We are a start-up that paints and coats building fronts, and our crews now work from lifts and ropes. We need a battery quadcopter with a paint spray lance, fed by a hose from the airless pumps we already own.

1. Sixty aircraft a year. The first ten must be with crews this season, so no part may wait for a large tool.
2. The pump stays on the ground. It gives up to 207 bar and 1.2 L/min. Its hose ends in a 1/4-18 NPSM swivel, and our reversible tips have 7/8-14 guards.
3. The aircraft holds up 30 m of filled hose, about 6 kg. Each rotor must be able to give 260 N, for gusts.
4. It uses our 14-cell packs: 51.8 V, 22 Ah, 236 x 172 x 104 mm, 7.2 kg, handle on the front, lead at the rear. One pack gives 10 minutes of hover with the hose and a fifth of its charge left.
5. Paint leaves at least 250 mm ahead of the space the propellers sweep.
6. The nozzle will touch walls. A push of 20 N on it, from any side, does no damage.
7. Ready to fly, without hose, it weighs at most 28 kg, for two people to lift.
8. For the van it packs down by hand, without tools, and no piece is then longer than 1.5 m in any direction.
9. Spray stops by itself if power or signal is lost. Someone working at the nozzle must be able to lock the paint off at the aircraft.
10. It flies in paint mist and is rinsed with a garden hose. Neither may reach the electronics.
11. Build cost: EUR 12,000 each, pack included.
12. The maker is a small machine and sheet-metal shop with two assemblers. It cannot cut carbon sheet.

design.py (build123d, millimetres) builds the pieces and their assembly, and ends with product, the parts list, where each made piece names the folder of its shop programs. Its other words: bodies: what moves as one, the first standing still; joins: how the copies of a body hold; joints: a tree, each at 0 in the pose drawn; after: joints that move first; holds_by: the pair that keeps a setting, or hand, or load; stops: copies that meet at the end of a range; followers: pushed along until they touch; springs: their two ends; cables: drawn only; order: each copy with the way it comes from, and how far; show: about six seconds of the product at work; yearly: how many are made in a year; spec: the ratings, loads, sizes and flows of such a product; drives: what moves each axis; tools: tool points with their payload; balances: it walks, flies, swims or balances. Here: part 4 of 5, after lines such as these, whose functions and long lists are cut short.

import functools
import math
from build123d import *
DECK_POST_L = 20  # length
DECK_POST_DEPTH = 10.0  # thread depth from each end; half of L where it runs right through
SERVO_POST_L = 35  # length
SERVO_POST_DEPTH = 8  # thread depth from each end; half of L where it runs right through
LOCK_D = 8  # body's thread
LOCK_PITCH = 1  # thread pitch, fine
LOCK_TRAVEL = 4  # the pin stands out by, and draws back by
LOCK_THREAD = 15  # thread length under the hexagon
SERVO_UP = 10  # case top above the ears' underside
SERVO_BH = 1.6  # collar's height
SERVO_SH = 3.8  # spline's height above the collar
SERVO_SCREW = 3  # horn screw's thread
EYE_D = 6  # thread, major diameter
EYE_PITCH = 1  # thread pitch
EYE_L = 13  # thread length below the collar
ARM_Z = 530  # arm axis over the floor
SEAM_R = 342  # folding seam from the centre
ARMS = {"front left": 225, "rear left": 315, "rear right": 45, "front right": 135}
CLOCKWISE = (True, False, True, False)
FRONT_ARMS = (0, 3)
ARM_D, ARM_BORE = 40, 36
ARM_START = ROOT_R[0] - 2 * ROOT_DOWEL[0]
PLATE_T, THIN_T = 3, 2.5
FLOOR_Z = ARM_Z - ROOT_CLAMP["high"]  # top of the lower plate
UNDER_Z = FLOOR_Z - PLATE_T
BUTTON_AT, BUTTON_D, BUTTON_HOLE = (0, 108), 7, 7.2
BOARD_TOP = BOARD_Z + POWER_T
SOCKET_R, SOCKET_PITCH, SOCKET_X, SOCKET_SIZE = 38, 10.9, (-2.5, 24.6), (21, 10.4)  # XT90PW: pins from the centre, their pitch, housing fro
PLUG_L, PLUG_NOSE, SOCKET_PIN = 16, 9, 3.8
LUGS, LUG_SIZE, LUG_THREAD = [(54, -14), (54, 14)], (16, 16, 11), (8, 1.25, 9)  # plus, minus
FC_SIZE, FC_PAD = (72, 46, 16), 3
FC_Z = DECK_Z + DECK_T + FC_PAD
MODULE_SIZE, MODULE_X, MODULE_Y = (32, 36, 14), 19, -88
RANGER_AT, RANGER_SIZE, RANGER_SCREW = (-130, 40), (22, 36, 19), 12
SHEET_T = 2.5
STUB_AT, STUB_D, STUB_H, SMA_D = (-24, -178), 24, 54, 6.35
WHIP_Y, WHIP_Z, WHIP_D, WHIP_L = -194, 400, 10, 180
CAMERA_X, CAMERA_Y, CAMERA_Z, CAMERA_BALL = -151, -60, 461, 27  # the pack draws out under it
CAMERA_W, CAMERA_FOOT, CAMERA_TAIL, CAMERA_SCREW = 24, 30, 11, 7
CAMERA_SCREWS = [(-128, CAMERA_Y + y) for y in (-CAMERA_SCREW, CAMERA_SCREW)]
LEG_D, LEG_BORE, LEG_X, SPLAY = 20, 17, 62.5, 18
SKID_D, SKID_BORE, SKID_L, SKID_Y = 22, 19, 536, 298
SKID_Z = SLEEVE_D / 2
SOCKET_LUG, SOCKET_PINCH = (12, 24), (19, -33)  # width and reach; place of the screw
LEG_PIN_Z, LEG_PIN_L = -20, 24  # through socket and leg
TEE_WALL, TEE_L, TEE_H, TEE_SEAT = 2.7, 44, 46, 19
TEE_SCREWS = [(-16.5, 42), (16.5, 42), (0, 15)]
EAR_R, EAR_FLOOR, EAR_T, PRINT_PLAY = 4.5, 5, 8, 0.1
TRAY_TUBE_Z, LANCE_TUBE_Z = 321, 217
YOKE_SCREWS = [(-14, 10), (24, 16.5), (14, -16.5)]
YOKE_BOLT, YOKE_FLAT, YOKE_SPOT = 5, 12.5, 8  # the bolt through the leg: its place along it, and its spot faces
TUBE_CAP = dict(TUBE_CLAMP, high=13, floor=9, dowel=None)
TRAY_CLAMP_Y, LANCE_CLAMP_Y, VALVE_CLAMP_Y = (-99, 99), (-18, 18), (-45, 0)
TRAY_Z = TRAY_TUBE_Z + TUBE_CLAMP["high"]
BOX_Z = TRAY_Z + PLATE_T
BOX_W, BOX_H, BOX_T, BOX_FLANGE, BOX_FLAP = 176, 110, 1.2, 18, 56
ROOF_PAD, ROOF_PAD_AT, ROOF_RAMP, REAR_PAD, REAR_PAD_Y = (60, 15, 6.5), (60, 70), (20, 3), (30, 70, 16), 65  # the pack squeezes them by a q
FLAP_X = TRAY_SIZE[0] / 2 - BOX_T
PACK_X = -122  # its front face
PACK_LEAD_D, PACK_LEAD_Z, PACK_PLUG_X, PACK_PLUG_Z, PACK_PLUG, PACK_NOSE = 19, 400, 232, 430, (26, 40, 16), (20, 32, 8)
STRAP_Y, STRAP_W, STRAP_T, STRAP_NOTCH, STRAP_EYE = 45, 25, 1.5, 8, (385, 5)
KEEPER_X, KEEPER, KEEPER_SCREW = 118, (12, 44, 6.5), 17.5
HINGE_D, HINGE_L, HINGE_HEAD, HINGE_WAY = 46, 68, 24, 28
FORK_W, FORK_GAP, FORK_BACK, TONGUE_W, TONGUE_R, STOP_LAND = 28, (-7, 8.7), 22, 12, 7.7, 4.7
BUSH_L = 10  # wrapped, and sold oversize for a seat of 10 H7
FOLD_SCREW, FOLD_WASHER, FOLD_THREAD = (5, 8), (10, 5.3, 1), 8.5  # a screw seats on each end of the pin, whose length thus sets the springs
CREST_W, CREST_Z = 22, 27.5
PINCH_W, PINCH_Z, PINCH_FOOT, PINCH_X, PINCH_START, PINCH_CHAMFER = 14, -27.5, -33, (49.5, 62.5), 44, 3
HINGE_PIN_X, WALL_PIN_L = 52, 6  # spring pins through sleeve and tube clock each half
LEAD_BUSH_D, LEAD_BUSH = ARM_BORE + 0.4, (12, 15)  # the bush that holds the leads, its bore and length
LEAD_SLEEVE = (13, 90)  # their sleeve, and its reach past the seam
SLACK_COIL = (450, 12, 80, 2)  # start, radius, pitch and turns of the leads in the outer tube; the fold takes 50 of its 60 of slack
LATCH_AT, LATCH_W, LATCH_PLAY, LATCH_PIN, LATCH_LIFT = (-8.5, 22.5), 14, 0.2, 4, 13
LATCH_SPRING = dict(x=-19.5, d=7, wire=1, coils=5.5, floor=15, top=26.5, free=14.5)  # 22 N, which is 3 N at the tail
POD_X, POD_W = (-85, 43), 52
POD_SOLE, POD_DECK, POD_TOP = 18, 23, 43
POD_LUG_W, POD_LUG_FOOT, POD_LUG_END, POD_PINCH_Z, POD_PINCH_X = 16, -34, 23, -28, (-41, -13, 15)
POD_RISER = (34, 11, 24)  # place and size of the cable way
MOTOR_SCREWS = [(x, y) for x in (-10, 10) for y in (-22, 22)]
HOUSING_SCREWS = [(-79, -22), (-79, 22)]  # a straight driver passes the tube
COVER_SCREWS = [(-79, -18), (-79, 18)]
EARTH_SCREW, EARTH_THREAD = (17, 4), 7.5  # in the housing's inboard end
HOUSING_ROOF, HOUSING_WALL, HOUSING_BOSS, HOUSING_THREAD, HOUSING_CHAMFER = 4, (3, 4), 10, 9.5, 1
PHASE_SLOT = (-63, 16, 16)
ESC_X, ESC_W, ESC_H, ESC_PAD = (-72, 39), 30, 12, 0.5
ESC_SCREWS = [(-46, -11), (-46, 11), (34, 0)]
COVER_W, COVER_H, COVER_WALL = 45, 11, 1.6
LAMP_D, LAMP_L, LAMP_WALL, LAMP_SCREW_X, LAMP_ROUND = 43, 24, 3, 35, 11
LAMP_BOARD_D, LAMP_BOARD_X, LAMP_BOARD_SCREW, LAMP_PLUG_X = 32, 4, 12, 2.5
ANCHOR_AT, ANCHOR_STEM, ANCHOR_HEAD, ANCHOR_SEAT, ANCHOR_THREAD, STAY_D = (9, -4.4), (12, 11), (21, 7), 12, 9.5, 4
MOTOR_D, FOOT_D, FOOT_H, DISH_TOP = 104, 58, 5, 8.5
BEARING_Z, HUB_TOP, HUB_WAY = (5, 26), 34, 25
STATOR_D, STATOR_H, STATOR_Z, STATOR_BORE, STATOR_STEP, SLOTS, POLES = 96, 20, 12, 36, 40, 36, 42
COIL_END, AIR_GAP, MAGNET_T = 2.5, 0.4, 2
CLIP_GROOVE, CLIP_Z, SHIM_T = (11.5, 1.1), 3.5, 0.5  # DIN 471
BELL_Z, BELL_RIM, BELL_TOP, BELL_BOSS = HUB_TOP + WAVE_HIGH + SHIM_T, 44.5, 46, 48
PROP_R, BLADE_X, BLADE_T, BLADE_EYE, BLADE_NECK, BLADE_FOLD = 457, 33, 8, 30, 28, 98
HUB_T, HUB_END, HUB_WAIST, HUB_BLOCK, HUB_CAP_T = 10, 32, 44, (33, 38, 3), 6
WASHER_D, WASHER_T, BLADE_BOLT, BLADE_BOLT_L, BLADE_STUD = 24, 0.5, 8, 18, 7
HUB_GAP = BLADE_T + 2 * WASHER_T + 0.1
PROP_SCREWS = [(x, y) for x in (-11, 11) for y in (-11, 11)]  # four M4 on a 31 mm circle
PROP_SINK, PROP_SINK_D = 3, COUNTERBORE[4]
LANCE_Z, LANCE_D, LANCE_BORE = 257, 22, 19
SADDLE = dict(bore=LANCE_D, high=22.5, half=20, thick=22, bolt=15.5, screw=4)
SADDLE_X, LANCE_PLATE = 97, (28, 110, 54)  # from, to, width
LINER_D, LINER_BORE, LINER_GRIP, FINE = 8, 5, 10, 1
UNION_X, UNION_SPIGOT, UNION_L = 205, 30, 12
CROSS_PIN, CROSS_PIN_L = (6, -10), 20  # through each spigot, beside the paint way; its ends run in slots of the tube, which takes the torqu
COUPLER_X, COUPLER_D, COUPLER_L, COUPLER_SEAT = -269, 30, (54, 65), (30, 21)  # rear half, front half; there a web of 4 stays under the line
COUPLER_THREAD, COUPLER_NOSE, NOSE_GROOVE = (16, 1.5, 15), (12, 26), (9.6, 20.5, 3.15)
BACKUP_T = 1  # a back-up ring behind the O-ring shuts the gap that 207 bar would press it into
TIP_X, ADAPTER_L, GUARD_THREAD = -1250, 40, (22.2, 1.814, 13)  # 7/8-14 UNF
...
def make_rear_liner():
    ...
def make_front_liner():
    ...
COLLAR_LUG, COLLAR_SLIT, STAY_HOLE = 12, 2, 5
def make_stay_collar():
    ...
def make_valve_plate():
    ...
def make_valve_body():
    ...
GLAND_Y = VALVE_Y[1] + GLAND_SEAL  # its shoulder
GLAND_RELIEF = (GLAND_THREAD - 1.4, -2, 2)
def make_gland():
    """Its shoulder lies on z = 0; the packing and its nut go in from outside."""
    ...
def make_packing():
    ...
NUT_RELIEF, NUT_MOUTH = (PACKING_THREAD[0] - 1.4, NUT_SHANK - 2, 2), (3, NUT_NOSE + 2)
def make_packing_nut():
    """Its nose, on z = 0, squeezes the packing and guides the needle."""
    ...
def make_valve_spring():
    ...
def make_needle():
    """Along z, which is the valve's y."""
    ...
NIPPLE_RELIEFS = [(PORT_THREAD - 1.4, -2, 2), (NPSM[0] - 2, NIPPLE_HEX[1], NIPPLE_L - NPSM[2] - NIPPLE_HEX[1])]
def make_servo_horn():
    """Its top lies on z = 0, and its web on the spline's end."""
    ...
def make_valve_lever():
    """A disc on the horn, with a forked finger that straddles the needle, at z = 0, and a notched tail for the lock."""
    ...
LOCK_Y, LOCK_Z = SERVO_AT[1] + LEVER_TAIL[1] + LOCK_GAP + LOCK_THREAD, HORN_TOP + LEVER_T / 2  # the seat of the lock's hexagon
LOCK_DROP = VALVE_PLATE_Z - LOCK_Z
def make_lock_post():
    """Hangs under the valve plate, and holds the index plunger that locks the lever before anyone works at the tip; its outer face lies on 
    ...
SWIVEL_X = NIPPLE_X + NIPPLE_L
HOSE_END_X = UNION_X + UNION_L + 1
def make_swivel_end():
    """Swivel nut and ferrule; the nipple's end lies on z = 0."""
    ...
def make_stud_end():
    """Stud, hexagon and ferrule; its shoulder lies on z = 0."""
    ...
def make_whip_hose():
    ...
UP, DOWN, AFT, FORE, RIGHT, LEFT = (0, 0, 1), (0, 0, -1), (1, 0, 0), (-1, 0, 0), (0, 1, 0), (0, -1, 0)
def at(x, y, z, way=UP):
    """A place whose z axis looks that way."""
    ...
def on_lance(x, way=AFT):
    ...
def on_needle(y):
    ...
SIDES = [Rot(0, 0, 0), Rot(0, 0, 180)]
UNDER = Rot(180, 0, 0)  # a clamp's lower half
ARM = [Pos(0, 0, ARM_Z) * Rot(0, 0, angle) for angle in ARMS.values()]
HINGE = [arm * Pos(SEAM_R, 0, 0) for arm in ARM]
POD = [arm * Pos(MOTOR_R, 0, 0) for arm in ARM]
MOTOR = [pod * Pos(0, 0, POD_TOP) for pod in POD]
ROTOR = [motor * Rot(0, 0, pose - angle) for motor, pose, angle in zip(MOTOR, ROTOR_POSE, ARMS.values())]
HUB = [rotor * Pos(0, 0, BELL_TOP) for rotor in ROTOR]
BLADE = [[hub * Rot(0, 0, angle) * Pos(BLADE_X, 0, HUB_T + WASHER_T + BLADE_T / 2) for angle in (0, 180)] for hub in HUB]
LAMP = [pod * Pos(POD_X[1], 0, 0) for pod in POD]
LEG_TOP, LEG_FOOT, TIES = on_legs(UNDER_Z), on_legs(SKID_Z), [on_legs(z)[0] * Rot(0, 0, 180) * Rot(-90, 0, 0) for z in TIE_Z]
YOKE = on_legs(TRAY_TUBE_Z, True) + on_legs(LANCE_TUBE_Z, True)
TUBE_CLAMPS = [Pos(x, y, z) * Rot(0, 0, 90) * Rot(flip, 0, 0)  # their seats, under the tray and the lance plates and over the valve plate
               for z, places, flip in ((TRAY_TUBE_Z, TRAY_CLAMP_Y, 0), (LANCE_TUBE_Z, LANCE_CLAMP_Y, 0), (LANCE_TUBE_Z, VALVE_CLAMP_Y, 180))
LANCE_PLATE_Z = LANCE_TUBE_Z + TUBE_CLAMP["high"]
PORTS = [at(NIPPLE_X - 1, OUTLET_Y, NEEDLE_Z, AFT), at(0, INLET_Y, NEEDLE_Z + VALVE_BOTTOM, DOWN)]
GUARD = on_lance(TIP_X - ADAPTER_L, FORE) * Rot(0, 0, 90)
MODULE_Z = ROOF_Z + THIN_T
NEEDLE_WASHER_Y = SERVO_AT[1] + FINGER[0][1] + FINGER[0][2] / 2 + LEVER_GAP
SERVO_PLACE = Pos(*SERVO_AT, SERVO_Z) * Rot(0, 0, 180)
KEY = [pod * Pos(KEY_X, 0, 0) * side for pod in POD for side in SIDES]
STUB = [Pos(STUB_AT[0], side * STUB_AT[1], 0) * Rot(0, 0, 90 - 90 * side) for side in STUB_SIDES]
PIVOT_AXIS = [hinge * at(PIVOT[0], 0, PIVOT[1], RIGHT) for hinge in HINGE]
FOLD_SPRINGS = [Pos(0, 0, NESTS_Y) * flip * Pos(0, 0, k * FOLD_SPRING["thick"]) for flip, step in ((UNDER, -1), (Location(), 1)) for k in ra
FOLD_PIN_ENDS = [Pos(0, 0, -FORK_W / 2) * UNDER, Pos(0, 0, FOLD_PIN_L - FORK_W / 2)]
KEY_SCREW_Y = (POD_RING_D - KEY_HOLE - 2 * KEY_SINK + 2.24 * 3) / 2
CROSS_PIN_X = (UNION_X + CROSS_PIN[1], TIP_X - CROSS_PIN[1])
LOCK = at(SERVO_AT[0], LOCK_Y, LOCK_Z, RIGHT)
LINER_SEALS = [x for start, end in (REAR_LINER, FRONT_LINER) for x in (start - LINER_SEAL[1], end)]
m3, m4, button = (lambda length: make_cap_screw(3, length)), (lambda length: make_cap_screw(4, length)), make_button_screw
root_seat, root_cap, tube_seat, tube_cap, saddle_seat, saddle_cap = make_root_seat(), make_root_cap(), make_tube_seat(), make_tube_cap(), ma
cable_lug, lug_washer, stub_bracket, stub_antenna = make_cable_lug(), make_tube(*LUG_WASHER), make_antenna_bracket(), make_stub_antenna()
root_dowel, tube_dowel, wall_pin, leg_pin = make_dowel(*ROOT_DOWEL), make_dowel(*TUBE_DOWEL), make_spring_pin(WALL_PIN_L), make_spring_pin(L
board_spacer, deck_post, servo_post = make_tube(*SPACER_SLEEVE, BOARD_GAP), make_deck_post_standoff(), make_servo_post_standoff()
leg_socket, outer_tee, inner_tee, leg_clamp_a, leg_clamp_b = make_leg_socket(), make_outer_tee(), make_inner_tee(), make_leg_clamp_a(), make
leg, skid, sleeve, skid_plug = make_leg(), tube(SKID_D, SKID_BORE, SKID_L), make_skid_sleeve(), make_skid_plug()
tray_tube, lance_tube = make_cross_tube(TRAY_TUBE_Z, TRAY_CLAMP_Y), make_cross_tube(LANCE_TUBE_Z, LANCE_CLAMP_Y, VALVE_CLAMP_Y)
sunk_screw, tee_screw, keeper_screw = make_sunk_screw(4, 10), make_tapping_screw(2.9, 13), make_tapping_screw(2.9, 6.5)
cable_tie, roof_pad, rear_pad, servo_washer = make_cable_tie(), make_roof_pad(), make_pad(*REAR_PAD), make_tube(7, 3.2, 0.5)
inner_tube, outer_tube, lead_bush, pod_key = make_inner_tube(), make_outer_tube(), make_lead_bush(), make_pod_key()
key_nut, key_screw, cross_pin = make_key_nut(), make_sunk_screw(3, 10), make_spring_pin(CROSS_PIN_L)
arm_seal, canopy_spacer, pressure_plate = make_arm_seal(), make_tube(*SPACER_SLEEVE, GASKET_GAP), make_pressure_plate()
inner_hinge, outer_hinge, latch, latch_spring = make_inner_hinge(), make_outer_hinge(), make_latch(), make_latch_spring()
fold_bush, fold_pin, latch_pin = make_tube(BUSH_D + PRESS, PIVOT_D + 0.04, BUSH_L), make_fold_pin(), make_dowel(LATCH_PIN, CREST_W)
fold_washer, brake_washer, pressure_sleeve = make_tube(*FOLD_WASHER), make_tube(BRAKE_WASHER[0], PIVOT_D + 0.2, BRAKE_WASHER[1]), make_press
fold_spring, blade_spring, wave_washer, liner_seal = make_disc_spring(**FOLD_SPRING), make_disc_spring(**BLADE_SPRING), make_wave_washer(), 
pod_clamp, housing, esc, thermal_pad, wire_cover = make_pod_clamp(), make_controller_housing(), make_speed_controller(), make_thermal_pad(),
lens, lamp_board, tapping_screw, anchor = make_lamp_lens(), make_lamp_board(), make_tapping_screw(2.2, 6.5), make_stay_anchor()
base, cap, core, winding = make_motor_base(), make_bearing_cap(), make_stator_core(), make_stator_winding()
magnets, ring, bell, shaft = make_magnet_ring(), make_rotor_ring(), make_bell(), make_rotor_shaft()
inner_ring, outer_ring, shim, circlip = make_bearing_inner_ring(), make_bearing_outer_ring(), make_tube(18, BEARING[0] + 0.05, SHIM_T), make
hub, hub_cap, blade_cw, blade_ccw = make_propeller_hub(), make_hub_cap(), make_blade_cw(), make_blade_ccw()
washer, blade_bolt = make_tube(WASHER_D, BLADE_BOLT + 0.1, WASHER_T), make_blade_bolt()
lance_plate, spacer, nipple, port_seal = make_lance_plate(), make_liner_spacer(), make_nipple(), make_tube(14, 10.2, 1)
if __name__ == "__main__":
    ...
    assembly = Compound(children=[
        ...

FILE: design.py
        *[Pos(x, y, FLOOR_Z) * button(3, 8) for x, y in RANGER_SCREWS],  # Rangefinder screw
        Pos(CAMERA_X, CAMERA_Y, UNDER_Z) * make_camera_bracket(),  # Camera bracket-1
        Pos(CAMERA_X, CAMERA_Y, CAMERA_Z) * make_camera(),  # Camera-1
        *[at(CAMERA_X + SHEET_T, y, CAMERA_Z, AFT) * button(3, 8) for _, y in CAMERA_SCREWS],  # Camera screw
        *[place * Pos(0, 0, UNDER_Z - SHEET_T) * stub_bracket for place in STUB],  # Antenna bracket
        *[Pos(x, y, FLOOR_Z) * button(3, 12) for x, y in CAMERA_SCREWS + ANTENNA_SCREWS],  # Bracket screw
        *[at(x, y, UNDER_Z - SHEET_T, DOWN) * make_nut(3) for x, y in CAMERA_SCREWS + ANTENNA_SCREWS],  # Bracket nut
        *[place * Pos(0, 0, UNDER_Z) * stub_antenna for place in STUB],  # Stub antenna
        *[place * at(0, 0, UNDER_Z - SHEET_T, DOWN) * make_nut(SMA_D, False) for place in STUB],  # Antenna nut
        Pos(LEG_X, -leg_y(WHIP_Z), WHIP_Z) * make_antenna_clip(),  # Antenna clip-1
        Pos(LEG_X, WHIP_Y, WHIP_Z) * make_whip_antenna(),  # Whip antenna-1

        *[top * leg_socket for top in LEG_TOP],  # Leg socket
        *[Pos(x, y, FLOOR_Z) * button(4, 8) for x, y in socket_screws(0)],  # Socket screw
        *[Pos(x, y, FLOOR_Z) * sunk_screw for x, y in socket_screws(1)],  # Sunk screw
        *[top * at(SOCKET_LUG[0] / 2, *SOCKET_PINCH, AFT) * m4(12) for top in LEG_TOP],  # Leg pinch screw
        *[foot * Pos(0, 0, TEE_SEAT) * leg for foot in LEG_FOOT],  # Leg
        *[top * at(LEG_PIN_L / 2, 0, LEG_PIN_Z, AFT) * leg_pin for top in LEG_TOP],  # Leg pin
        *[place * cable_tie for place in TIES],  # Cable tie
        *[foot * outer_tee for foot in LEG_FOOT],  # Outer tee
        *[foot * Rot(0, 0, 180) * inner_tee for foot in LEG_FOOT],  # Inner tee
        *[foot * at(x, -EAR_FLOOR, z, LEFT) * tee_screw for foot in LEG_FOOT for x, z in TEE_SCREWS],  # Tee screw
        *[at(-SKID_L / 2, y, SKID_Z, AFT) * skid for y in both(SKID_Y)],  # Skid
        *[at(-SKID_L / 2, y, SKID_Z, AFT) * sleeve for y in both(SKID_Y)],  # Front sleeve
        *[at(SKID_L / 2, y, SKID_Z, FORE) * sleeve for y in both(SKID_Y)],  # Rear sleeve
        *[at(way[0] * SKID_L / 2, y, SKID_Z, way) * skid_plug for way in (FORE, AFT) for y in both(SKID_Y)],  # Skid plug
        *[yoke * leg_clamp_a for yoke in YOKE],  # Leg clamp A
        *[yoke * leg_clamp_b for yoke in YOKE],  # Leg clamp B
        *[yoke * at(-EAR_FLOOR, y, z, FORE) * tee_screw for yoke in YOKE for y, z in YOKE_SCREWS],  # Leg clamp screw
        *[yoke * at(-YOKE_FLAT, *YOKE_BOLT_AT, FORE) * m3(30) for yoke in YOKE],  # Leg bolt
        *[yoke * at(YOKE_FLAT, *YOKE_BOLT_AT, AFT) * make_nut(3) for yoke in YOKE],  # Leg nut
        *[at(x, -cross_tube(TRAY_TUBE_Z) / 2, TRAY_TUBE_Z, RIGHT) * tray_tube for x in both(LEG_X)],  # Upper cross tube
        *[at(x, -cross_tube(LANCE_TUBE_Z) / 2, LANCE_TUBE_Z, RIGHT) * lance_tube for x in both(LEG_X)],  # Lower cross tube
        *[place * tube_seat for place in TUBE_CLAMPS],  # Tube seat
        *[place * Pos(0, 0, LEG_BORE / 2) * tube_dowel for place in TUBE_CLAMPS],  # Seat dowel
        *[place * UNDER * tube_cap for place in TUBE_CLAMPS],  # Tube cap
        *[place * UNDER * Pos(0, y, TUBE_CAP["floor"]) * m3(16) for place in TUBE_CLAMPS for y in both(TUBE_CAP["bolt"])],  # Clamp bolt
        *[Pos(x, y, BOX_Z + BOX_T) * button(3, 10) for x, y in clamp_bolts(TRAY_CLAMP_Y)],  # Tray screw
        *[at(x, y, z, way) * button(3, 8) for places, z, way in ((LANCE_CLAMP_Y, LANCE_PLATE_Z + THIN_T, UP), (VALVE_CLAMP_Y, VALVE_PLATE_Z, DOWN)) for x, y in clamp_bolts(places)],  # Plate screw

        Pos(0, 0, TRAY_Z) * make_battery_tray(),  # Battery tray-1
        Pos(0, 0, BOX_Z) * make_battery_box(),  # Battery box-1
        *[Pos(ROOF_PAD_AT[0], y, BOX_Z + BOX_H - BOX_T) * roof_pad for y in both(ROOF_PAD_AT[1])],  # Roof pad
        *[at(FLAP_X, y, BOX_Z + BOX_H / 2, FORE) * rear_pad for y in both(REAR_PAD_Y)],  # Rear pad
        Pos(PACK_X, 0, BOX_Z) * make_battery(),  # Battery-1
        Pos(PACK_PLUG_X, 0, PACK_PLUG_Z) * make_battery_plug(),  # Battery plug-1
        Location() * make_battery_strap(),  # Battery strap-1
        Pos(KEEPER_X, STRAP_Y, BOX_Z + BOX_H) * make_strap_keeper(),  # Strap keeper-1
        *[at(x, y, BOX_Z + BOX_H - BOX_T, DOWN) * keeper_screw for x, y in KEEPER_SCREWS],  # Keeper screw

        *[arm * at(ARM_START, 0, 0, AFT) * inner_tube for arm in ARM],  # Inner tube
        *[hinge * at(HINGE_HEAD, 0, 0, AFT) * outer_tube for hinge in HINGE],  # Outer tube
        *[hinge * at(-HINGE_HEAD, 0, 0, FORE) * lead_bush for hinge in HINGE],  # Lead bush
        *[hinge * inner_hinge for hinge in HINGE],  # Inner hinge
        *[hinge * outer_hinge for hinge in HINGE],  # Outer hinge
        *[hinge * at(x, way[1] * HINGE_D / 2, 0, way) * wall_pin for hinge in HINGE for x in both(HINGE_PIN_X) for way in (RIGHT, LEFT)],  # Hinge pin
        *[axis * Pos(0, 0, -BUSH_L / 2) * fold_bush for axis in PIVOT_AXIS],  # Fold bush
        *[axis * Pos(0, 0, y) * brake_washer for axis in PIVOT_AXIS for y in (-WASHER_Y, TONGUE_W / 2)],  # Brake washer
        *[axis * Pos(0, 0, WASHER_Y) * pressure_plate for axis in PIVOT_AXIS],  # Pressure plate
        *[axis * Pos(0, 0, SLEEVE_Y) * pressure_sleeve for axis in PIVOT_AXIS],  # Pressure sleeve
        *[axis * place * fold_spring for axis in PIVOT_AXIS for place in FOLD_SPRINGS],  # Fold spring
        *[axis * Pos(0, 0, -FORK_W / 2) * fold_pin for axis in PIVOT_AXIS],  # Fold pin
        *[axis * end * fold_washer for axis in PIVOT_AXIS for end in FOLD_PIN_ENDS],  # Fold washer
        *[axis * end * Pos(0, 0, FOLD_WASHER[2]) * button(*FOLD_SCREW) for axis in PIVOT_AXIS for end in FOLD_PIN_ENDS],  # Fold screw
        *[hinge * at(way * x, PINCH_W / 2, PINCH_Z, RIGHT) * m3(12) for hinge in HINGE for way in (-1, 1) for x in PINCH_X],  # Hinge screw
        *[hinge * Pos(LATCH_AT[0], 0, LATCH_AT[1]) * latch for hinge in HINGE],  # Latch
        *[hinge * at(LATCH_AT[0], -CREST_W / 2, LATCH_AT[1], RIGHT) * latch_pin for hinge in HINGE],  # Latch pin
        *[hinge * Pos(LATCH_SPRING["x"], 0, LATCH_SPRING["floor"]) * latch_spring for hinge in HINGE],  # Latch spring

        *[pod * pod_clamp for pod in POD],  # Pod clamp
        *[pod * at(x, POD_LUG_W / 2, POD_PINCH_Z, RIGHT) * m4(16) for pod in POD for x in POD_PINCH_X],  # Pod screw
        *[place * pod_key for place in KEY],  # Pod key
        *[place * key_nut for place in KEY],  # Key nut
        *[place * at(x, KEY_SCREW_Y, z, RIGHT) * key_screw for place in KEY for x, z in KEY_SCREWS],  # Key screw
        *[POD[k] * at(*ANCHOR_AT, POD_LUG_FOOT, DOWN) * anchor for k in FRONT_ARMS],  # Stay anchor
        *[POD[k] * at(*ANCHOR_AT, POD_LUG_FOOT - ANCHOR_SEAT, DOWN) * m3(20) for k in FRONT_ARMS],  # Anchor screw
        *[pod * Pos(0, 0, POD_DECK) * housing for pod in POD],  # Controller housing
        *[pod * at(x, y, POD_SOLE, DOWN) * m3(12) for pod in POD for x, y in HOUSING_SCREWS],  # Housing screw
        *[pod * Pos(0, 0, POD_DECK) * at(POD_X[0], *EARTH_SCREW, FORE) * button(3, 6) for pod in POD],  # Earth screw
        *[motor * Pos(0, 0, -HOUSING_ROOF - ESC_PAD) * thermal_pad for motor in MOTOR],  # Thermal pad
        *[motor * Pos(0, 0, -HOUSING_ROOF - ESC_PAD) * esc for motor in MOTOR],  # Speed controller
        *[motor * Pos(x, y, 0) * button(3, 8) for motor in MOTOR for x, y in ESC_SCREWS],  # Controller screw
        *[motor * wire_cover for motor in MOTOR],  # Wire cover
        *[motor * Pos(x, y, COVER_H - COVER_SEAT) * m3(16) for motor in MOTOR for x, y in COVER_SCREWS],  # Cover screw
        *[lamp * lens for lamp in LAMP],  # Lamp lens
        *[lamp * at(LAMP_BOARD_X, 0, 0, AFT) * lamp_board for lamp in LAMP],  # Lamp board
        *[lamp * at(LAMP_BOARD_X, y, z, FORE) * tapping_screw for lamp in LAMP for y, z in LAMP_POSTS],  # Lamp board screw
        *[pod * at(LAMP_SCREW_X, way[1] * LAMP_SPOT, 0, way) * button(3, 6) for pod in POD for way in (RIGHT, LEFT)],  # Lens screw

        *[motor * base for motor in MOTOR],  # Motor base
        *[pod * at(x, y, POD_SOLE, DOWN) * m4(30) for pod in POD for x, y in MOTOR_SCREWS],  # Motor screw
        *[motor * cap for motor in MOTOR],  # Bearing cap
        *[motor * Pos(0, 0, z) * outer_ring for motor in MOTOR for z in BEARING_Z],  # Bearing outer ring
        *[motor * Pos(0, 0, z) * inner_ring for motor in MOTOR for z in BEARING_Z],  # Bearing inner ring
        *[motor * Pos(0, 0, STATOR_Z) * core for motor in MOTOR],  # Stator core
        *[motor * Pos(0, 0, STATOR_Z) * winding for motor in MOTOR],  # Stator winding
        *[rotor * Pos(0, 0, STATOR_Z) * magnets for rotor in ROTOR],  # Magnet ring
        *[rotor * ring for rotor in ROTOR],  # Rotor ring
        *[rotor * bell for rotor in ROTOR],  # Bell
        *[rotor * shaft for rotor in ROTOR],  # Rotor shaft
        *[rotor * Pos(0, 0, z) * shim for rotor in ROTOR for z in (CLIP_Z + 1, BELL_Z - SHIM_T)],  # Shim
        *[rotor * Pos(0, 0, HUB_TOP) * wave_washer for rotor in ROTOR],  # Wave washer
        *[rotor * Pos(0, 0, CLIP_Z) * circlip for rotor in ROTOR],  # Circlip

        *[place * hub for place in HUB],  # Propeller hub
        *[place * Pos(0, 0, HUB_T + HUB_GAP) * hub_cap for place in HUB],  # Hub cap
        *[place * Pos(x, y, HUB_T + HUB_GAP + HUB_CAP_T - PROP_SINK) * m4(30) for place in HUB for x, y in PROP_SCREWS],  # Propeller screw
        *[place * blade_cw for pair, clockwise in zip(BLADE, CLOCKWISE) if clockwise for place in pair],  # Clockwise blade
        *[place * blade_ccw for pair, clockwise in zip(BLADE, CLOCKWISE) if not clockwise for place in pair],  # Anticlockwise blade
        *[place * Pos(0, 0, z) * washer for pair in BLADE for z in (-BLADE_T / 2 - WASHER_T, BLADE_T / 2) for place in pair],  # Blade washer
        *[place * Pos(0, 0, BLADE_T / 2 + WASHER_T) * blade_spring for pair in BLADE for place in pair],  # Blade spring
        *[place * Pos(x, y, HUB_T + HUB_GAP + HUB_CAP_T) * blade_bolt for place in HUB for x, y in BLADE_PIVOTS[::-1]],  # Blade bolt

        *[side * Pos(0, 0, LANCE_PLATE_Z) * lance_plate for side in SIDES],  # Lance plate
        *[side * Pos(SADDLE_X, 0, LANCE_Z) * UNDER * saddle_seat for side in SIDES],  # Saddle seat
        *[side * Pos(SADDLE_X, 0, LANCE_Z) * saddle_cap for side in SIDES],  # Saddle cap
        *[side * Pos(x, y, LANCE_Z + SADDLE["high"]) * m4(30) for side in SIDES for x, y in SADDLE_BOLTS],  # Saddle bolt
        *[side * at(x, y, LANCE_PLATE_Z, DOWN) * button(4, 10) for side in SIDES for x, y in SADDLE_BOLTS],  # Saddle screw
        on_lance(REAR_TUBE[0]) * make_lance_tube(*REAR_TUBE, CROSS_PIN_X[0]),  # Rear lance tube-1
        on_lance(FRONT_TUBE[0]) * make_lance_tube(*FRONT_TUBE, CROSS_PIN_X[1]),  # Front lance tube-1
        *[Pos(x, CROSS_PIN[0], LANCE_Z + CROSS_PIN_L / 2) * cross_pin for x in CROSS_PIN_X],  # Cross pin
        on_lance(REAR_LINER[0]) * make_rear_liner(),  # Rear liner-1
        on_lance(FRONT_LINER[0]) * make_front_liner(),  # Front liner-1
        *[on_lance(x) * spacer for x in SPACER_X],  # Liner spacer
        *[on_lance(x) * liner_seal for x in LINER_SEALS],  # Liner seal
        on_lance(UNION_X) * make_lance_union(),  # Lance union-1
        on_lance(COUPLER_X, FORE) * make_coupler_plug(),  # Coupler plug-1
        on_lance(COUPLER_X) * make_coupler_socket(),  # Coupler socket-1
        on_lance(COUPLER_X - NOSE_GROOVE[1], FORE) * make_backup_ring(),  # Back-up ring-1
        on_lance(COUPLER_X - NOSE_GROOVE[1] - (NOSE_GROOVE[2] + BACKUP_T) / 2) * make_o_ring(9.5, 1.5),  # Coupler O-ring-1
        on_lance(TIP_X, FORE) * make_tip_adapter(),  # Tip adapter-1
        GUARD * Pos(0, 0, -TIP_RECESS[1]) * make_tube(*TIP_SEAL),  # Tip seal-1
        GUARD * make_tip_guard(),  # Tip guard-1
        GUARD * make_spray_tip(),  # Spray tip-1
        GUARD * make_tip_saddle(),  # Tip saddle-1
        Pos(COLLAR_X, 0, LANCE_Z) * make_stay_collar(),  # Stay collar-1
        at(COLLAR_X, -COLLAR_LUG / 2, LANCE_Z + COLLAR_PINCH, LEFT) * m3(12),  # Collar screw-1

        Pos(0, 0, VALVE_PLATE_Z) * make_valve_plate(),  # Valve plate-1
        Pos(0, 0, NEEDLE_Z) * make_valve_body(),  # Valve body-1
        *[Pos(x, y, VALVE_PLATE_Z + THIN_T) * button(4, 8) for x, y in VALVE_SCREWS],  # Valve screw
        on_needle(SEAT_Y - SEAT[1]) * make_tube(SEAT[0], SEAT[2], SEAT[1]),  # Valve seat-1
        on_needle(0) * make_needle(),  # Needle-1
        on_needle(SPRING_Y[0]) * make_valve_spring(),  # Valve spring-1
        on_needle(GLAND_Y + PACKING_Z) * make_packing(),  # Needle packing-1
        on_needle(GLAND_Y + PACKING_Z + PACKING[1]) * make_packing_nut(),  # Packing nut-1
        on_needle(VALVE_Y[1]) * make_tube(18, 14.2, GLAND_SEAL),  # Gland seal-1
        on_needle(GLAND_Y) * make_gland(),  # Gland-1
        on_needle(NEEDLE_WASHER_Y) * make_tube(4, 1.7, 0.3),  # Needle washer-1
        *[on_needle(NEEDLE_WASHER_Y + y) * make_nut(STEM_D, False) for y in (0.3, 1.6)],  # Needle nut
        *[place * port_seal for place in (*PORTS, on_lance(HOSE_END_X - 1))],  # Port seal
        PORTS[0] * Pos(0, 0, 1) * nipple,  # Outlet nipple-1
        PORTS[1] * Pos(0, 0, 1) * nipple,  # Inlet nipple-1

        *[Pos(x, y, VALVE_PLATE_Z - SERVO_POST_L) * servo_post for x, y in SERVO_SCREWS],  # Servo post
        *[at(x, y, z, way) * button(3, 8) for z, way in ((VALVE_PLATE_Z + THIN_T, UP), (SERVO_Z - 0.5, DOWN)) for x, y in SERVO_SCREWS],  # Servo screw
        *[at(x, y, SERVO_Z, DOWN) * servo_washer for x, y in SERVO_SCREWS],  # Servo washer
        SERVO_PLACE * make_servo_case(),  # Servo case-1
        SERVO_PLACE * make_servo_output(),  # Servo output-1
        Pos(0, 0, HORN_TOP - SERVO_Z) * SERVO_PLACE * make_servo_horn(),  # Servo horn-1
        Pos(*SERVO_AT, NEEDLE_Z) * make_valve_lever(),  # Valve lever-1
        Pos(*SERVO_AT, HORN_TOP) * make_flanged_screw(3, 5),  # Lever screw-1
        *[Pos(*SERVO_AT, HORN_TOP + LEVER_T) * Pos(x, y, 0) * button(3, 6) for x, y in HORN_SCREWS],  # Horn screw
        Pos(SERVO_AT[0], LOCK_Y, VALVE_PLATE_Z) * make_lock_post(),  # Lock post-1
        *[Pos(x, y, VALVE_PLATE_Z + THIN_T) * button(3, 8) for x, y in LOCK_SCREWS],  # Lock screw
        LOCK * make_lock_body(),  # Lock body-1
        LOCK * Pos(0, 0, LOCK_TRAVEL) * make_lock_plunger(),  # Lock plunger-1
        at(*EYE_AT, VALVE_PLATE_Z, DOWN) * make_eye_bolt(),  # Hose eye-1
        Pos(*EYE_AT, VALVE_PLATE_Z + THIN_T) * make_nut(6),  # Eye nut-1
        at(SWIVEL_X, OUTLET_Y, NEEDLE_Z, AFT) * make_swivel_end(),  # Swivel end-1
        Location() * make_whip_hose(),  # Whip hose-1
        on_lance(HOSE_END_X) * make_stud_end(),  # Stud end-1
    ])


# ================================================================ product
def made(folder, material, finish, **more):
    return {"folder": folder, "material": material, "finish": finish, **more}


def unit(name, material, finish, grams, **more):
    return {"bought": name, "material": material, "finish": finish, "grams": grams, **more}


def stock(name):
    return {"bought": name, "finish": "stainless steel"}


def carbon(d, bore, length, drilled=True):
    return unit(f"roll-wrapped carbon fibre tube {d} x {bore}, cut to {length:.0f}" + " and drilled" * drilled, "carbon fibre", "#2b2d30 plastic", round(math.pi / 4 * (d * d - bore * bore) * length * 1.55e-3))


def thread(male, d, pitch, start, end):
    """Between two points, or two heights on the z axis."""
    start, end = (p if isinstance(p, tuple) else (0, 0, p) for p in (start, end))
    return {"male": male, "d": d, "pitch": pitch, "from": start, "to": end}


def copies(name, first, last=None):
    return [f"{name}-{k}" for k in range(first, (last or first) + 1)]


def own(k, name, count=1):
    """The copies of a piece that belong to arm, leg or clamp k."""
    return copies(name, k * count + 1, (k + 1) * count)


def one(k, name):
    return f"{name}-{k + 1}"


def point(place, x=0, y=0, z=0):
    return [round(v, 3) for v in (place * Pos(x, y, z)).position]


def heading(place, way):
    return [round(b - a, 4) for a, b in zip(place.position, (place * Pos(*way)).position)]


def put(names, way=UP, travel=30, place=Location(), **more):
    return {"put": [names] if isinstance(names, str) else names, "from": heading(place, way), "travel": travel, **more}


def lay(name, how="threaded"):
    return {"put": [name], "in_place": how}


def group(name, first, *steps):
    return {"group": name, "steps": [{"put": [first]}, *steps]}


def blades(k):
    return own(k // 2, "Clockwise blade" if CLOCKWISE[k] else "Anticlockwise blade", 2)


def anchors(k):
    return [one(FRONT_ARMS.index(k), name) for name in ("Stay anchor", "Anchor screw")] if k in FRONT_ARMS else []


def cable(d, finish, *legs):
    """Each leg is (body, place, point, heading, point, heading, ...)."""
    return {"d": d, "finish": finish, "through": [[body, point(place, *p), heading(place, Vector(way).normalized())] for body, place, *stations in legs for p, way in zip(stations[::2], stations[1::2])]}


def arm_steps(k):
    hinge, pod, name = HINGE[k], POD[k], list(ARMS)[k]
    return [
        group(f"{name} rotor", one(k, "Bell"), put(one(k, "Rotor shaft"), UP, 50),
              group(f"{name} magnets", one(k, "Rotor ring"), put(one(k, "Magnet ring"))), put(f"@{name} magnets", DOWN, 40), put(own(k, "Shim", 2)[1], DOWN, 40), put(one(k, "Wave washer"), DOWN, 40)),
        group(f"{name} motor", one(k, "Motor base"),
              *[put([own(k, ring, 2)[j] for ring in ("Bearing outer ring", "Bearing inner ring")], way, 20) for j, way in enumerate((DOWN, UP))],
              put([one(k, "Stator core"), one(k, "Stator winding")]), put(f"@{name} rotor", UP, 45), put(own(k, "Shim", 2)[0], DOWN, 10), put(one(k, "Circlip"), DOWN, 10), put(one(k, "Bearing cap"), DOWN, 10)),
        group(f"{name} lamp", one(k, "Lamp lens"), put(one(k, "Lamp board"), FORE, 25, pod), put(own(k, "Lamp board screw", 2), FORE, 25, pod)),
        group(f"{name} pod", one(k, "Controller housing"), put(one(k, "Thermal pad"), DOWN), put(one(k, "Speed controller"), DOWN), put(own(k, "Controller screw", len(ESC_SCREWS)), UP, 12),
              put(one(k, "Earth screw"), FORE, 12, pod), put(one(k, "Pod clamp"), DOWN), put(own(k, "Housing screw", 2), DOWN, 15), put(f"@{name} motor", UP, 20), put(own(k, "Motor screw", 4), DOWN, 70),
              put(one(k, "Wire cover"), UP, 20), put(own(k, "Cover screw", 2), UP, 20), put(f"@{name} lamp", AFT, 20, pod),
              *[put(screw, way, 10, pod) for screw, way in zip(own(k, "Lens screw", 2), (RIGHT, LEFT))]),
        group(f"{name} tongue", one(k, "Outer hinge"), put(one(k, "Fold bush"), RIGHT, 35, hinge)),
        group(f"{name} inner tube", one(k, "Inner tube"), put(one(k, "Lead bush"), AFT, 20, hinge), put(one(k, "Arm seal"), FORE, 90, hinge)),
        group(f"{name} outer tube", one(k, "Outer tube"), put(own(k, "Key nut", 2), AFT, 50, hinge)),
        group(f"{name} arm", one(k, "Inner hinge"), put(f"@{name} tongue", AFT, 25, hinge), put(own(k, "Brake washer", 2), DOWN, 20), put(one(k, "Pressure plate"), DOWN, 20),
              put(one(k, "Pressure sleeve"), RIGHT, 20, hinge), put(one(k, "Fold pin"), LEFT, 45, hinge),
              *[put(spring, RIGHT, 15, hinge) for spring in own(k, "Fold spring", len(FOLD_SPRINGS))],
              *[put(own(k, piece, 2)[j], way, 15, hinge) for j, way in enumerate((LEFT, RIGHT)) for piece in ("Fold washer", "Fold screw")],
              put(one(k, "Latch spring"), UP, 15), put(one(k, "Latch"), UP, 15), put(one(k, "Latch pin"), RIGHT, 35, hinge),
              put(f"@{name} inner tube", FORE, 50, hinge), put(f"@{name} outer tube", AFT, 50, hinge),
              *[put(own(k, "Hinge pin", 4)[j::2], way, 15, hinge) for j, way in enumerate((RIGHT, LEFT))], put(own(k, "Hinge screw", 4), RIGHT, 20, hinge),
              put(f"@{name} pod", AFT, 120, pod), *[put(copy, RIGHT, 15, KEY[j]) for j in (2 * k, 2 * k + 1) for copy in (one(j, "Pod key"), own(j, "Key screw", 2))],
              put(own(k, "Pod screw", 3), RIGHT, 20, pod), *[put(copy, DOWN, 25) for copy in anchors(k)]),
        put(one(k, "Arm plug"), AFT, PLUG_NOSE + 3, ARM[k]),  # on its leads, with the arm held just above its dowels; later it can be drawn back into the tube
        put(f"@{name} arm", UP, 80)]


def dowelled(halves, dowels, way):
    """Clamp halves get their dowels on the bench: gives those steps, and then the step that puts them in."""
    return [*[group(half.lower(), half, put(dowel, way, 15)) for half, dowel in zip(halves, dowels)], put([f"@{half.lower()}" for half in halves], way, 25)]


def propeller_steps(k):
    washers = own(k, "Blade washer", 4)
    return [put(one(k, "Propeller hub")), put(washers[:2]), put(blades(k)), put(washers[2:]), put(own(k, "Blade spring", 2)), put(one(k, "Hub cap")),
            put(own(k, "Propeller screw", 4), UP, 35), put(own(k, "Blade bolt", 2))]


def arm_cables(k):
    name, arm, pod, motor = list(ARMS)[k], ARM[k], POD[k], MOTOR[k]
    outer, plug_r, plug_z = f"{name} arm", SOCKET_R + SOCKET_X[1] + PLUG_L, BOARD_TOP + SOCKET_SIZE[1] / 2 - ARM_Z
    riser_x, esc_z = POD_RISER[0], POD_TOP - HOUSING_ROOF - ESC_PAD
    bush, past = SEAM_R - HINGE_HEAD - LEAD_BUSH[1], SEAM_R + HINGE_HEAD + 20
    def through(y, z, spread):
        (start, r, pitch, turns), phase = SLACK_COIL, math.degrees(math.atan2(z, y))
        coil = [station for j in range(4 * turns + 1) for station in ((start + j * pitch / 4, *polar(r, phase + 90 * j)), (pitch / math.tau, *polar(r, phase + 90 * j + 90)))]
        return [("frame", arm, (150, y, z), AFT, (bush - 10, y, z), AFT, (SEAM_R - HINGE_HEAD, y, z), AFT),
                (outer, arm, (past, y, z), AFT, (SEAM_R + LEAD_SLEEVE[1], y, z), AFT, *coil, (start + (turns + 0.6) * pitch, spread, z), AFT),
                (outer, pod, (riser_x - 17, spread, 0), AFT, (riser_x, spread, 17), UP, (riser_x, spread, esc_z - ESC_H), UP)]
    sx, sy = (math.copysign(1, v) for v in polar(1, ARMS[name]))
    return [*[cable(5.2, colour, ("frame", arm, (plug_r, side * SOCKET_PITCH / 2, plug_z), AFT), *through(2.7 * side, -1.5, 7.5 * side)) for side, colour in ((-1, "red rubber"), (1, "black rubber"))],
            cable(3, "grey rubber", ("frame", Location(), (sx * FC_SIZE[0] / 2, sy * 15, FC_Z + FC_SIZE[2] / 2), (sx, 0, 0)), ("frame", arm, (ARM_START, 0, 8), AFT), *through(0, 3, -1.5)),
            cable(LEAD_SLEEVE[0], "black plastic", ("frame", arm, (bush - 10, 0, 0), AFT, (SEAM_R - HINGE_HEAD, 0, 0), AFT), (outer, arm, (past, 0, 0), AFT, (SEAM_R + LEAD_SLEEVE[1], 0, 0), AFT)),
            *[cable(4.6, colour, (outer, motor, (PHASE_SLOT[0] - 5, y, -HOUSING_ROOF - ESC_PAD), (1, 0, 2), (-56, y, FOOT_H / 2), AFT, (-49, y, FOOT_H / 2), AFT, (-38, y, STATOR_Z - COIL_END), (1, 0, 2)))
              for y, colour in ((-4.8, "red rubber"), (0, "yellow rubber"), (4.8, "blue rubber"))],
            *[cable(1.3, colour, (outer, pod, (riser_x + 3.2 - z, LAMP_PLUG_X, esc_z - ESC_H), DOWN, (riser_x + 3.2 - z, LAMP_PLUG_X, 8), DOWN, (POD_X[1] + LAMP_BOARD_X, LAMP_PLUG_X, -z), AFT))
              for z, colour in ((1, "red rubber"), (-1, "black rubber"))]]


def frame_cable(d, finish, *stations):
    return cable(d, finish, ("frame", Location(), *stations))


def stay(k):
    """Once round the anchor's stem, and on to the collar's eye."""
    side, r = math.copysign(1, point(POD[k])[1]), (ANCHOR_STEM[0] + STAY_D) / 2
    stem, end = Vector(*point(POD[k], *ANCHOR_AT, POD_LUG_FOOT - STAY_D)), Vector(COLLAR_X, side * (COLLAR_LUG - 4) / 2, LANCE_Z + COLLAR_EYE)
    toward = math.degrees(math.atan2((end - stem).Y, (end - stem).X))
    turns = [station for j in range(4) for station in (tuple(stem + Vector(*polar(r, toward + 90 * j), -1.3 * j)), (*polar(1, toward + 90 * j + 90), -0.1))]
    way = tuple(end - Vector(turns[-2]))
    return cable(STAY_D, "white plastic", (f"{list(ARMS)[k]} arm", Location(), *turns, tuple(Vector(turns[-2]) + Vector(way) * 0.07 + Vector(0, 0, 8)), way), ("frame", Location(), tuple(end), way))


BLACK, LAMINATE, ALLOY, STRONG, SHEET = "black anodised", "phenolic laminate", "aluminium 6061-T6", "aluminium 7075-T6", "aluminium 5052-H32"
MOTOR_KIT = "outrunner motor kit 9620, 100 rpm/V, 36 slots, 42 poles, 52 V 1.7 kW continuous, 11 N m peak: wound stator and magnet ring"
SERVO = "hobby servo standard 65 g, digital, 270 deg, 3.2 N m, waterproof to IP67, with settable fail-safe position"
HOSE = "airless whip hose DN4, 230 bar, 1/4 NPSM swivel to M10x1 stud"
ADAPTER = "hose adapter M10x1 to 1/4-18 NPSM, 60 degree seat, 350 bar, zinc plated"
ADAPTER_STUD = thread(True, PORT_THREAD, FINE, NIPPLE_RELIEFS[0][1], -NIPPLE_STUD)
PLUNGER = "index plunger M8x1, pin 4, travel 4, with rest position"
TIP = "reversible airless tip 517 in its guard, 7/8-14, 250 bar"
ALL = range(4)
SPIN = {f"{name} rotor": -1 if clockwise else 1 for name, clockwise in zip(ARMS, CLOCKWISE)}
FC_PORT, MODULE_PORT, LEG_WAY = FC_Z + FC_SIZE[2] / 2, MODULE_Z + MODULE_SIZE[2] / 2, (0, -sin(SPLAY), -cos(SPLAY))

product = {
    "name": "Painting quadcopter with spray lance",
    "yearly": 60,
    "pieces": {
        # Every screw in a metal thread without a locking nut or patch is set with threadlocker
        "Lower plate": made("lower_plate", STRONG, BLACK),
        "Upper plate": made("upper_plate", STRONG, BLACK),
        "Deck": made("deck", LAMINATE, "#232528 plastic"),
        "Battery tray": made("battery_tray", LAMINATE, "#232528 plastic"),
        "Lance plate": made("lance_plate", STRONG, BLACK),
        "Valve plate": made("valve_plate", STRONG, BLACK),
        "Root seat": made("root_seat", ALLOY, BLACK),
        "Root cap": made("root_cap", ALLOY, BLACK),
        "Tube seat": made("tube_seat", ALLOY, BLACK),
        "Tube cap": made("tube_cap", ALLOY, BLACK),
        "Saddle seat": made("saddle_seat", ALLOY, BLACK),
        "Saddle cap": made("saddle_cap", ALLOY, BLACK),
        "Standoff": made("standoff", ALLOY, "red anodised"),
        "Canopy": made("canopy", "ABS", "#262b31 plastic"),
        "Canopy gasket": made("canopy_gasket", "foam", "black rubber"),
        "Arm seal": made("arm_seal", "foam", "black rubber"),
        "Lead seal": made("lead_seal", "foam", "black rubber"),
        "Lead wall": made("lead_wall", "ABS", "black plastic"),
        "Power board": made("power_board", "FR4", "green"),
        "Lamp board": made("lamp_board", "FR4", "green"),
        "Lead clamp": made("lead_clamp", "PA12", "black plastic"),
        "Lead saddle": made("lead_saddle", "PA12", "black plastic"),
        "Terminal cover": made("terminal_cover", "PA12", "black plastic"),
        "Camera bracket": made("camera_bracket", SHEET, BLACK),
        "Antenna bracket": made("antenna_bracket", SHEET, BLACK),
        "Antenna clip": made("antenna_clip", "PA12", "black plastic"),
        "Leg socket": made("leg_socket", ALLOY, BLACK),
        "Outer tee": made("outer_tee", "PA12", "black plastic"),
        "Inner tee": made("inner_tee", "PA12", "black plastic"),
        "Leg clamp A": made("leg_clamp_a", "PA12", "black plastic"),
        "Leg clamp B": made("leg_clamp_b", "PA12", "black plastic"),
        "Front sleeve": made("skid_sleeve", "foam", "#d8193c rubber"),
        "Rear sleeve": made("skid_sleeve", "foam", "#34373a rubber"),
        "Battery box": made("battery_box", SHEET, "black paint"),
        "Strap keeper": made("strap_keeper", "PA12", "black plastic"),
        "Inner hinge": made("inner_hinge", STRONG, BLACK),
        "Outer hinge": made("outer_hinge", STRONG, BLACK),
        "Pressure sleeve": made("pressure_sleeve", "stainless steel 303", "stainless steel"),
        "Pressure plate": made("pressure_plate", "stainless steel 304", "stainless steel"),
        "Fold pin": made("fold_pin", "stainless steel 420", "stainless steel"),
        "Lead bush": made("lead_bush", "rubber", "black rubber"),
        "Latch": made("latch", STRONG, BLACK),
        "Latch spring": made("latch_spring", "stainless steel 304", "stainless steel"),
        "Pod clamp": made("pod_clamp", ALLOY, BLACK),
        "Pod key": made("pod_key", ALLOY, BLACK),
        "Key nut": made("key_nut", STRONG, BLACK),
        "Controller housing": made("controller_housing", ALLOY, BLACK),
        "Wire cover": made("wire_cover", "PA12", "black plastic"),
        "Lamp lens": made("lamp_lens", "PC", "clear"),
        "Stay anchor": made("stay_anchor", ALLOY, BLACK),
        "Motor base": made("motor_base", ALLOY, BLACK),
        "Bearing cap": made("bearing_cap", ALLOY, BLACK),
        "Rotor ring": made("rotor_ring", "mild steel S235", "black paint"),
        "Bell": made("bell", STRONG, BLACK),
        "Rotor shaft": made("rotor_shaft", "stainless steel 420", "stainless steel"),
        "Propeller hub": made("propeller_hub", STRONG, "aluminium"),
        "Hub cap": made("hub_cap", STRONG, "aluminium"),
        **{name: made(folder, "stainless steel 316", "stainless steel", threads=[thread(True, LINER_D, FINE, z, z + LINER_THREAD) for z in (0, end - start - LINER_THREAD)])
           for name, folder, (start, end) in (("Rear liner", "rear_liner", REAR_LINER), ("Front liner", "front_liner", FRONT_LINER))},
        "Liner spacer": made("liner_spacer", "foam", "black rubber"),
        "Lance union": made("lance_union", ALLOY, BLACK,
                            threads=[thread(False, LINER_D, FINE, -UNION_SPIGOT, LINER_THREAD - UNION_SPIGOT), thread(False, PORT_THREAD, FINE, UNION_L, UNION_L - PORT_DEEP)]),
        "Coupler plug": made("coupler_plug", ALLOY, "aluminium",
                             threads=[thread(False, LINER_D, FINE, COUPLER_SEAT[0] - COUPLER_L[0], COUPLER_SEAT[0] - COUPLER_L[0] + LINER_THREAD), thread(True, *COUPLER_THREAD[:2], PLUG_GROOVES[0][2], COUPLER_THREAD[2])]),
        "Coupler socket": made("coupler_socket", ALLOY, "aluminium",
                               threads=[thread(False, LINER_D, FINE, COUPLER_SEAT[1] - COUPLER_L[1], COUPLER_SEAT[1] - COUPLER_L[1] + LINER_THREAD), thread(False, *COUPLER_THREAD[:2], 0, -NUT_THREAD)]),
        "Tip adapter": made("tip_adapter", ALLOY, "aluminium",
                            threads=[thread(False, LINER_D, FINE, -UNION_SPIGOT, LINER_THREAD - UNION_SPIGOT), thread(True, *GUARD_THREAD[:2], ADAPTER_THREAD_Z, ADAPTER_L)]),
        "Stay collar": made("stay_collar", ALLOY, BLACK),
        "Valve body": made("valve_body", ALLOY, "blue anodised",
                           threads=[thread(False, GLAND_THREAD, FINE, (0, VALVE_Y[1], 0), (0, VALVE_Y[1] - GLAND_L, 0)),
                                    thread(False, PORT_THREAD, FINE, (0, INLET_Y, VALVE_BOTTOM), (0, INLET_Y, VALVE_BOTTOM + PORT_DEEP)),
                                    thread(False, PORT_THREAD, FINE, (VALVE_W / 2, OUTLET_Y, 0), (VALVE_W / 2 - PORT_DEEP, OUTLET_Y, 0))]),
        "Gland": made("gland", "brass C360", "brass", threads=[thread(True, GLAND_THREAD, FINE, GLAND_RELIEF[1], -GLAND_L), thread(False, PACKING_THREAD[0], FINE, GLAND_HEX[1], PACKING_THREAD[1])]),
        "Packing nut": made("packing_nut", "brass C360", "brass", threads=[thread(True, PACKING_THREAD[0], FINE, NUT_NOSE, NUT_RELIEF[1])]),
        "Valve spring": made("valve_spring", "stainless steel 304", "stainless steel"),
        "Valve lever": made("valve_lever", STRONG, "aluminium"),
        "Lock post": made("lock_post", ALLOY, BLACK, threads=[thread(False, LOCK_D, LOCK_PITCH, (0, 0, -LOCK_DROP), (0, -LOCK_POST[2], -LOCK_DROP))]),

        "Inner tube": carbon(ARM_D, ARM_BORE, INNER_L),
        "Outer tube": carbon(ARM_D, ARM_BORE, OUTER_L),
        "Leg": carbon(LEG_D, LEG_BORE, LEG_L),
        "Skid": carbon(SKID_D, SKID_BORE, SKID_L, False),
        "Upper cross tube": carbon(LEG_D, LEG_BORE, cross_tube(TRAY_TUBE_Z)),
        "Lower cross tube": carbon(LEG_D, LEG_BORE, cross_tube(LANCE_TUBE_Z)),
        "Rear lance tube": carbon(LANCE_D, LANCE_BORE, REAR_TUBE[1] - REAR_TUBE[0]),
        "Front lance tube": carbon(LANCE_D, LANCE_BORE, FRONT_TUBE[1] - FRONT_TUBE[0]),
        "Skid plug": unit("ribbed tube plug for 22 x 1.5 tube", "LDPE", "black plastic", 2),
        "Cable tie": unit("cable tie 2.5 x 100, nylon, 80 N", "pa66", "black plastic", 0.3),
        "Stator core": unit(MOTOR_KIT, "electrical steel", "#3c5a48 paint", 370),
        "Stator winding": unit(MOTOR_KIT, "copper", "copper", 210),
        "Magnet ring": unit(MOTOR_KIT, "neodymium", "nickel", 82),
        "Bearing outer ring": {"bought": "BEARING 6001"},  # 2RS, with clearance C3 for its pressed outer ring
        "Bearing inner ring": {"bought": "BEARING 6001"},
        "Shim": unit("shim ring 12 x 18 x 0.5, steel, DIN 988", "steel", "steel", 0.6),
        "Wave washer": unit("wave spring washer 12 x 18 x 0.2, for 12 mm shaft, 25 N", "spring steel", "blackened steel", 0.216, flexible=True),
        "Circlip": unit("shaft circlip DIN 471 12 x 1, groove 11.5 x 1.1", "spring steel", "blackened steel", 0.5),
        "Speed controller": unit("sensorless speed controller module, 14S, 120 A, 150 A peak, potted, with lamp output", "FR4, aluminium", "#1d4d33 plastic", 85, threads=[thread(False, 3, 0.5, (x, y, 0), (x, y, -5)) for x, y in ESC_SCREWS]),
        "Thermal pad": unit("thermal pad 0.5 mm, 5 W/mK", "silicone", "#7fa8c9 rubber", 3),
        "Clockwise blade": unit("folding propeller blade 36 inch, clockwise", "carbon-filled nylon", "#4a525d plastic", 115),
        "Anticlockwise blade": unit("folding propeller blade 36 inch, anticlockwise", "carbon-filled nylon", "#4a525d plastic", 115),
        "Blade washer": unit("PTFE thrust washer 8 x 24 x 0.5", "PTFE", "white plastic", 0.4),
        "Blade spring": unit("disc spring DIN 2093 C, 16 x 8.2 x 0.4, 154 N", "spring steel 51CrV4", "phosphated, dark grey", 0.47, flexible=True),
        "Blade bolt": unit("low-head shoulder screw 8 x 18, M6 x 7", "stainless steel", "stainless steel", 12, threads=[thread(True, 6, 1, -BLADE_BOLT_L, -BLADE_BOLT_L - BLADE_STUD)]),
        "Fold bush": unit("wrapped plain bush 8 x 10 x 10, bronze", "bronze", "bronze", 2.4),
        "Brake washer": unit("friction washer 8.2 x 16 x 1, sintered bronze friction lining, dry friction 0.3 to 0.4", "sintered bronze", "bronze", 1),
        "Fold spring": unit("disc spring DIN 2093 A, 16 x 8.2 x 0.9, 1010 N", "spring steel 51CrV4", "phosphated, dark grey", 1.05, flexible=True),
        "Hinge pin": unit("slotted spring pin ISO 8752 3 x 6, heavy duty", "spring steel", "blackened steel", 0.2),
        "Cross pin": unit("slotted spring pin ISO 8752 3 x 20, heavy duty, 6.32 kN", "spring steel", "blackened steel", 0.662, flexible=True),
        "Key screw": {"bought": "ISO10642 M3x10", "finish": "blackened steel"},
        "Leg pin": unit("slotted spring pin ISO 8752 3 x 24, heavy duty, 6.32 kN", "spring steel", "blackened steel", 0.796, flexible=True),
        # Both of the battery's leads run in one sleeve to the two poles of its socket
        "Battery": unit("lithium polymer battery 14S 51.8 V 22 Ah 25C, cased, with protection board, thermistor, handle and lead", "lithium polymer", "#1c1c20 plastic", 7200),
        "Battery plug": unit("anti-spark battery plug for 25 mm2 leads, 250 A, 600 A for 10 s", "PA6, brass", "black plastic", 60),
        "Roof pad": unit("self-adhesive soft foam strip 60 x 15 x 6.5, faced with PTFE tape", "foam", "black rubber", 0.6),
        "Rear pad": unit("self-adhesive foam pad 70 x 30 x 16", "foam", "black rubber", 3),
        "Damping pad": unit("double-sided damping foam pad 66 x 40 x 3", "foam", "black rubber", 1.5),
        "Battery strap": unit("hook-and-loop cinch strap 25 x 800, with steel eye, 800 N", "nylon webbing", "black fabric", 22, flexible=True),
        "Arm socket": unit("XT90 board socket, right angle, 90 A, 120 A peak", "PA6, brass", "yellow plastic", 9),
        "Arm plug": unit("XT90 cable plug, 90 A, 120 A peak", "PA6, brass", "yellow plastic", 8),
        "Power lug": unit("press-fit power terminal M8, 36 pins, 350 A, 700 A for 10 s", "brass", "tin", 21, threads=[thread(False, *LUG_THREAD[:2], LUG_SIZE[2], LUG_SIZE[2] - LUG_THREAD[2])]),
        "Cable lug": unit("crimp cable lug DIN 46235, 25 mm2, M8", "copper", "tin", 16),
        "Board spacer": unit("spacer sleeve 3.2 x 6 x 8, nylon", "PA6", "white plastic", 0.2),
        "Canopy spacer": unit("round spacer M3 x 2, bore 3.2, outside 6, nylon", "pa6", "black plastic", 0.046),
        **{name: unit(f"hexagon standoff M3 x {length}, female-female, 5.5 across flats, brass", "brass", "brass", grams, threads=[thread(False, 3, 0.5, 0, deep), thread(False, 3, 0.5, length, length - deep)])
           for name, length, deep, grams in (("Deck post", DECK_POST_L, DECK_POST_DEPTH, 3.5), ("Servo post", SERVO_POST_L, SERVO_POST_DEPTH, 7))},
        "Flight controller": unit("flight controller with inertial unit, barometer and two power inputs, 5 V 3 W", "aluminium, FR4", "dark grey paint", 87),
        "Satellite receiver": unit("RTK satellite receiver with heading from two antennas, 5 V 1.5 W", "ABS, FR4", "black plastic", 25),
        "Radio": unit("2.4 GHz control and video radio, 5 V 4 W", "aluminium, FR4", "dark grey paint", 30),
        "Stub antenna": unit("helix satellite antenna with SMA stud", "ABS", "black plastic", 22, threads=[thread(True, SMA_D, 0.706, 0, -10)]),
        "Antenna nut": unit("SMA nut 1/4-36", "brass", "nickel", 0.4, threads=[thread(False, SMA_D, 0.706, 0, 2)]),
        "Whip antenna": unit("2.4 GHz rod antenna with coaxial lead", "ABS", "black plastic", 16),
        # The camera's tilt is set by hand and held by its own mount; it is drawn as one piece
        "Camera": unit("pilot's camera on tilt mount, 5 V 2 W", "aluminium, glass", "#2e2c2b plastic", 45, threads=[thread(False, 3, 0.5, (0, y, 0), (-7, y, 0)) for y in both(CAMERA_SCREW)]),
        "Rangefinder": unit("laser rangefinder 12 m, 5 V 0.6 W", "ABS", "black plastic", 12, threads=[thread(False, 3, 0.5, (0, y, 0), (0, y, -7)) for y in both(RANGER_SCREW)]),
        "Arming button": unit("sealed push button 7 mm, 24 V 0.5 A", "brass, ABS", "red plastic", 4, threads=[thread(True, BUTTON_D, 0.75, 0, -8)]),
        "Button nut": unit("panel nut M7 x 0.75", "brass", "nickel", 0.8, threads=[thread(False, BUTTON_D, 0.75, 0, 2)]),
        "Grommet": unit("push-in grommet with tapered lip, hole 12, bore 8, panel 3", "rubber", "black rubber", 1),
        "Servo case": unit(SERVO, "pa6, glass-filled", "black plastic", 63.8),
        "Servo output": unit(SERVO, "brass", "brass", 1.2, threads=[thread(False, SERVO_SCREW, 0.5, SERVO_UP + SERVO_BH + SERVO_SH, SERVO_UP + SERVO_BH - 1)]),
        "Servo horn": unit("servo disc horn, 25 teeth, 20 across, tapped M3", "aluminium", "aluminium", 2.7, threads=[thread(False, 3, 0.5, (x, y, 0), (x, y, -HORN_T)) for x, y in HORN_SCREWS]),
        "Lever screw": unit("flanged button head screw M3 x 5, ISO 7380-2", "stainless steel", "stainless steel", 0.6, threads=[thread(True, 3, 0.5, 0, -5)]),
        "Lock body": unit(PLUNGER, "zinc steel", "zinc steel", 6, threads=[thread(True, LOCK_D, LOCK_PITCH, -LOCK_PITCH, -LOCK_THREAD)]),
        "Lock plunger": unit(PLUNGER, "steel pin, blackened, with a pa6 knob", "black plastic", 6),  # drawn back in its rest position, for flight
        "Needle": unit("airless gun needle with 4 mm carbide ball", "stainless steel", "stainless steel", 5, threads=[thread(True, STEM_D, 0.35, STEM_END - 7, STEM_END)]),
        "Needle washer": unit("washer 1.7 x 4 x 0.3, ISO 7089", "stainless steel", "stainless steel", 0.03),
        "Valve seat": unit("airless gun seat, carbide, 9 x 4, bore 2", "tungsten carbide", "steel", 3.4),
        "Gland seal": unit("flat sealing ring DIN 7603 14 x 18 x 1.5, copper, for M14", "copper", "copper", 1.3),
        "Port seal": unit("flat sealing ring DIN 7603 10 x 14 x 1, copper, for M10", "copper", "copper", 0.6),
        "Needle packing": unit("airless gun needle packing 1.6 x 5 x 3, 350 bar", "UHMW-PE", "white plastic", 0.05),
        "Liner seal": unit("soft copper seal 5 x 6.8 x 3.5", "copper", "copper", 0.5),
        "Coupler O-ring": {"bought": "ORING 9.5x1.5", "material": "rubber FKM"},  # 90 Shore A
        "Back-up ring": unit("PTFE back-up ring 9.6 x 12 x 1, scarf cut, 400 bar", "PTFE", "white plastic", 0.09, flexible=True),
        "Outlet nipple": unit(ADAPTER, "steel", "brass", 24, threads=[ADAPTER_STUD, thread(True, *NPSM[:2], NIPPLE_L - NPSM[2], NIPPLE_L)]),
        "Inlet nipple": unit(ADAPTER, "steel", "zinc steel", 24, threads=[ADAPTER_STUD]),  # its free end takes the pump's hose, 1/4-18 NPSM
        "Swivel end": unit(HOSE, "brass", "brass", 40, threads=[thread(False, *NPSM[:2], -10, 0)]),
        "Whip hose": unit(HOSE, "braided rubber", "black rubber", 45, flexible=True),
        "Stud end": unit(HOSE, "stainless steel", "blackened steel", 80, threads=[thread(True, PORT_THREAD, FINE, 0, -NIPPLE_STUD)]),
        "Tip guard": unit(TIP, "aluminium, PA6", "orange plastic", 55, threads=[thread(False, *GUARD_THREAD[:2], -11, 0)]),
        # The tip turns half round by hand, against its saddle's friction, to clear a clog; it is drawn fixed
        "Spray tip": unit(TIP, "stainless steel, carbide", "black plastic", 18),
        "Tip saddle": unit(TIP, "stainless steel", "stainless steel", 2),
        "Tip seal": unit("airless tip gasket 12 x 5 x 2.5", "rubber FKM", "black rubber", 0.4),
        "Hose eye": unit("eye bolt M6, 75 kg, stainless A2", "stainless steel", "stainless steel", 45, threads=[thread(True, EYE_D, EYE_PITCH, 0, -EYE_L)]),
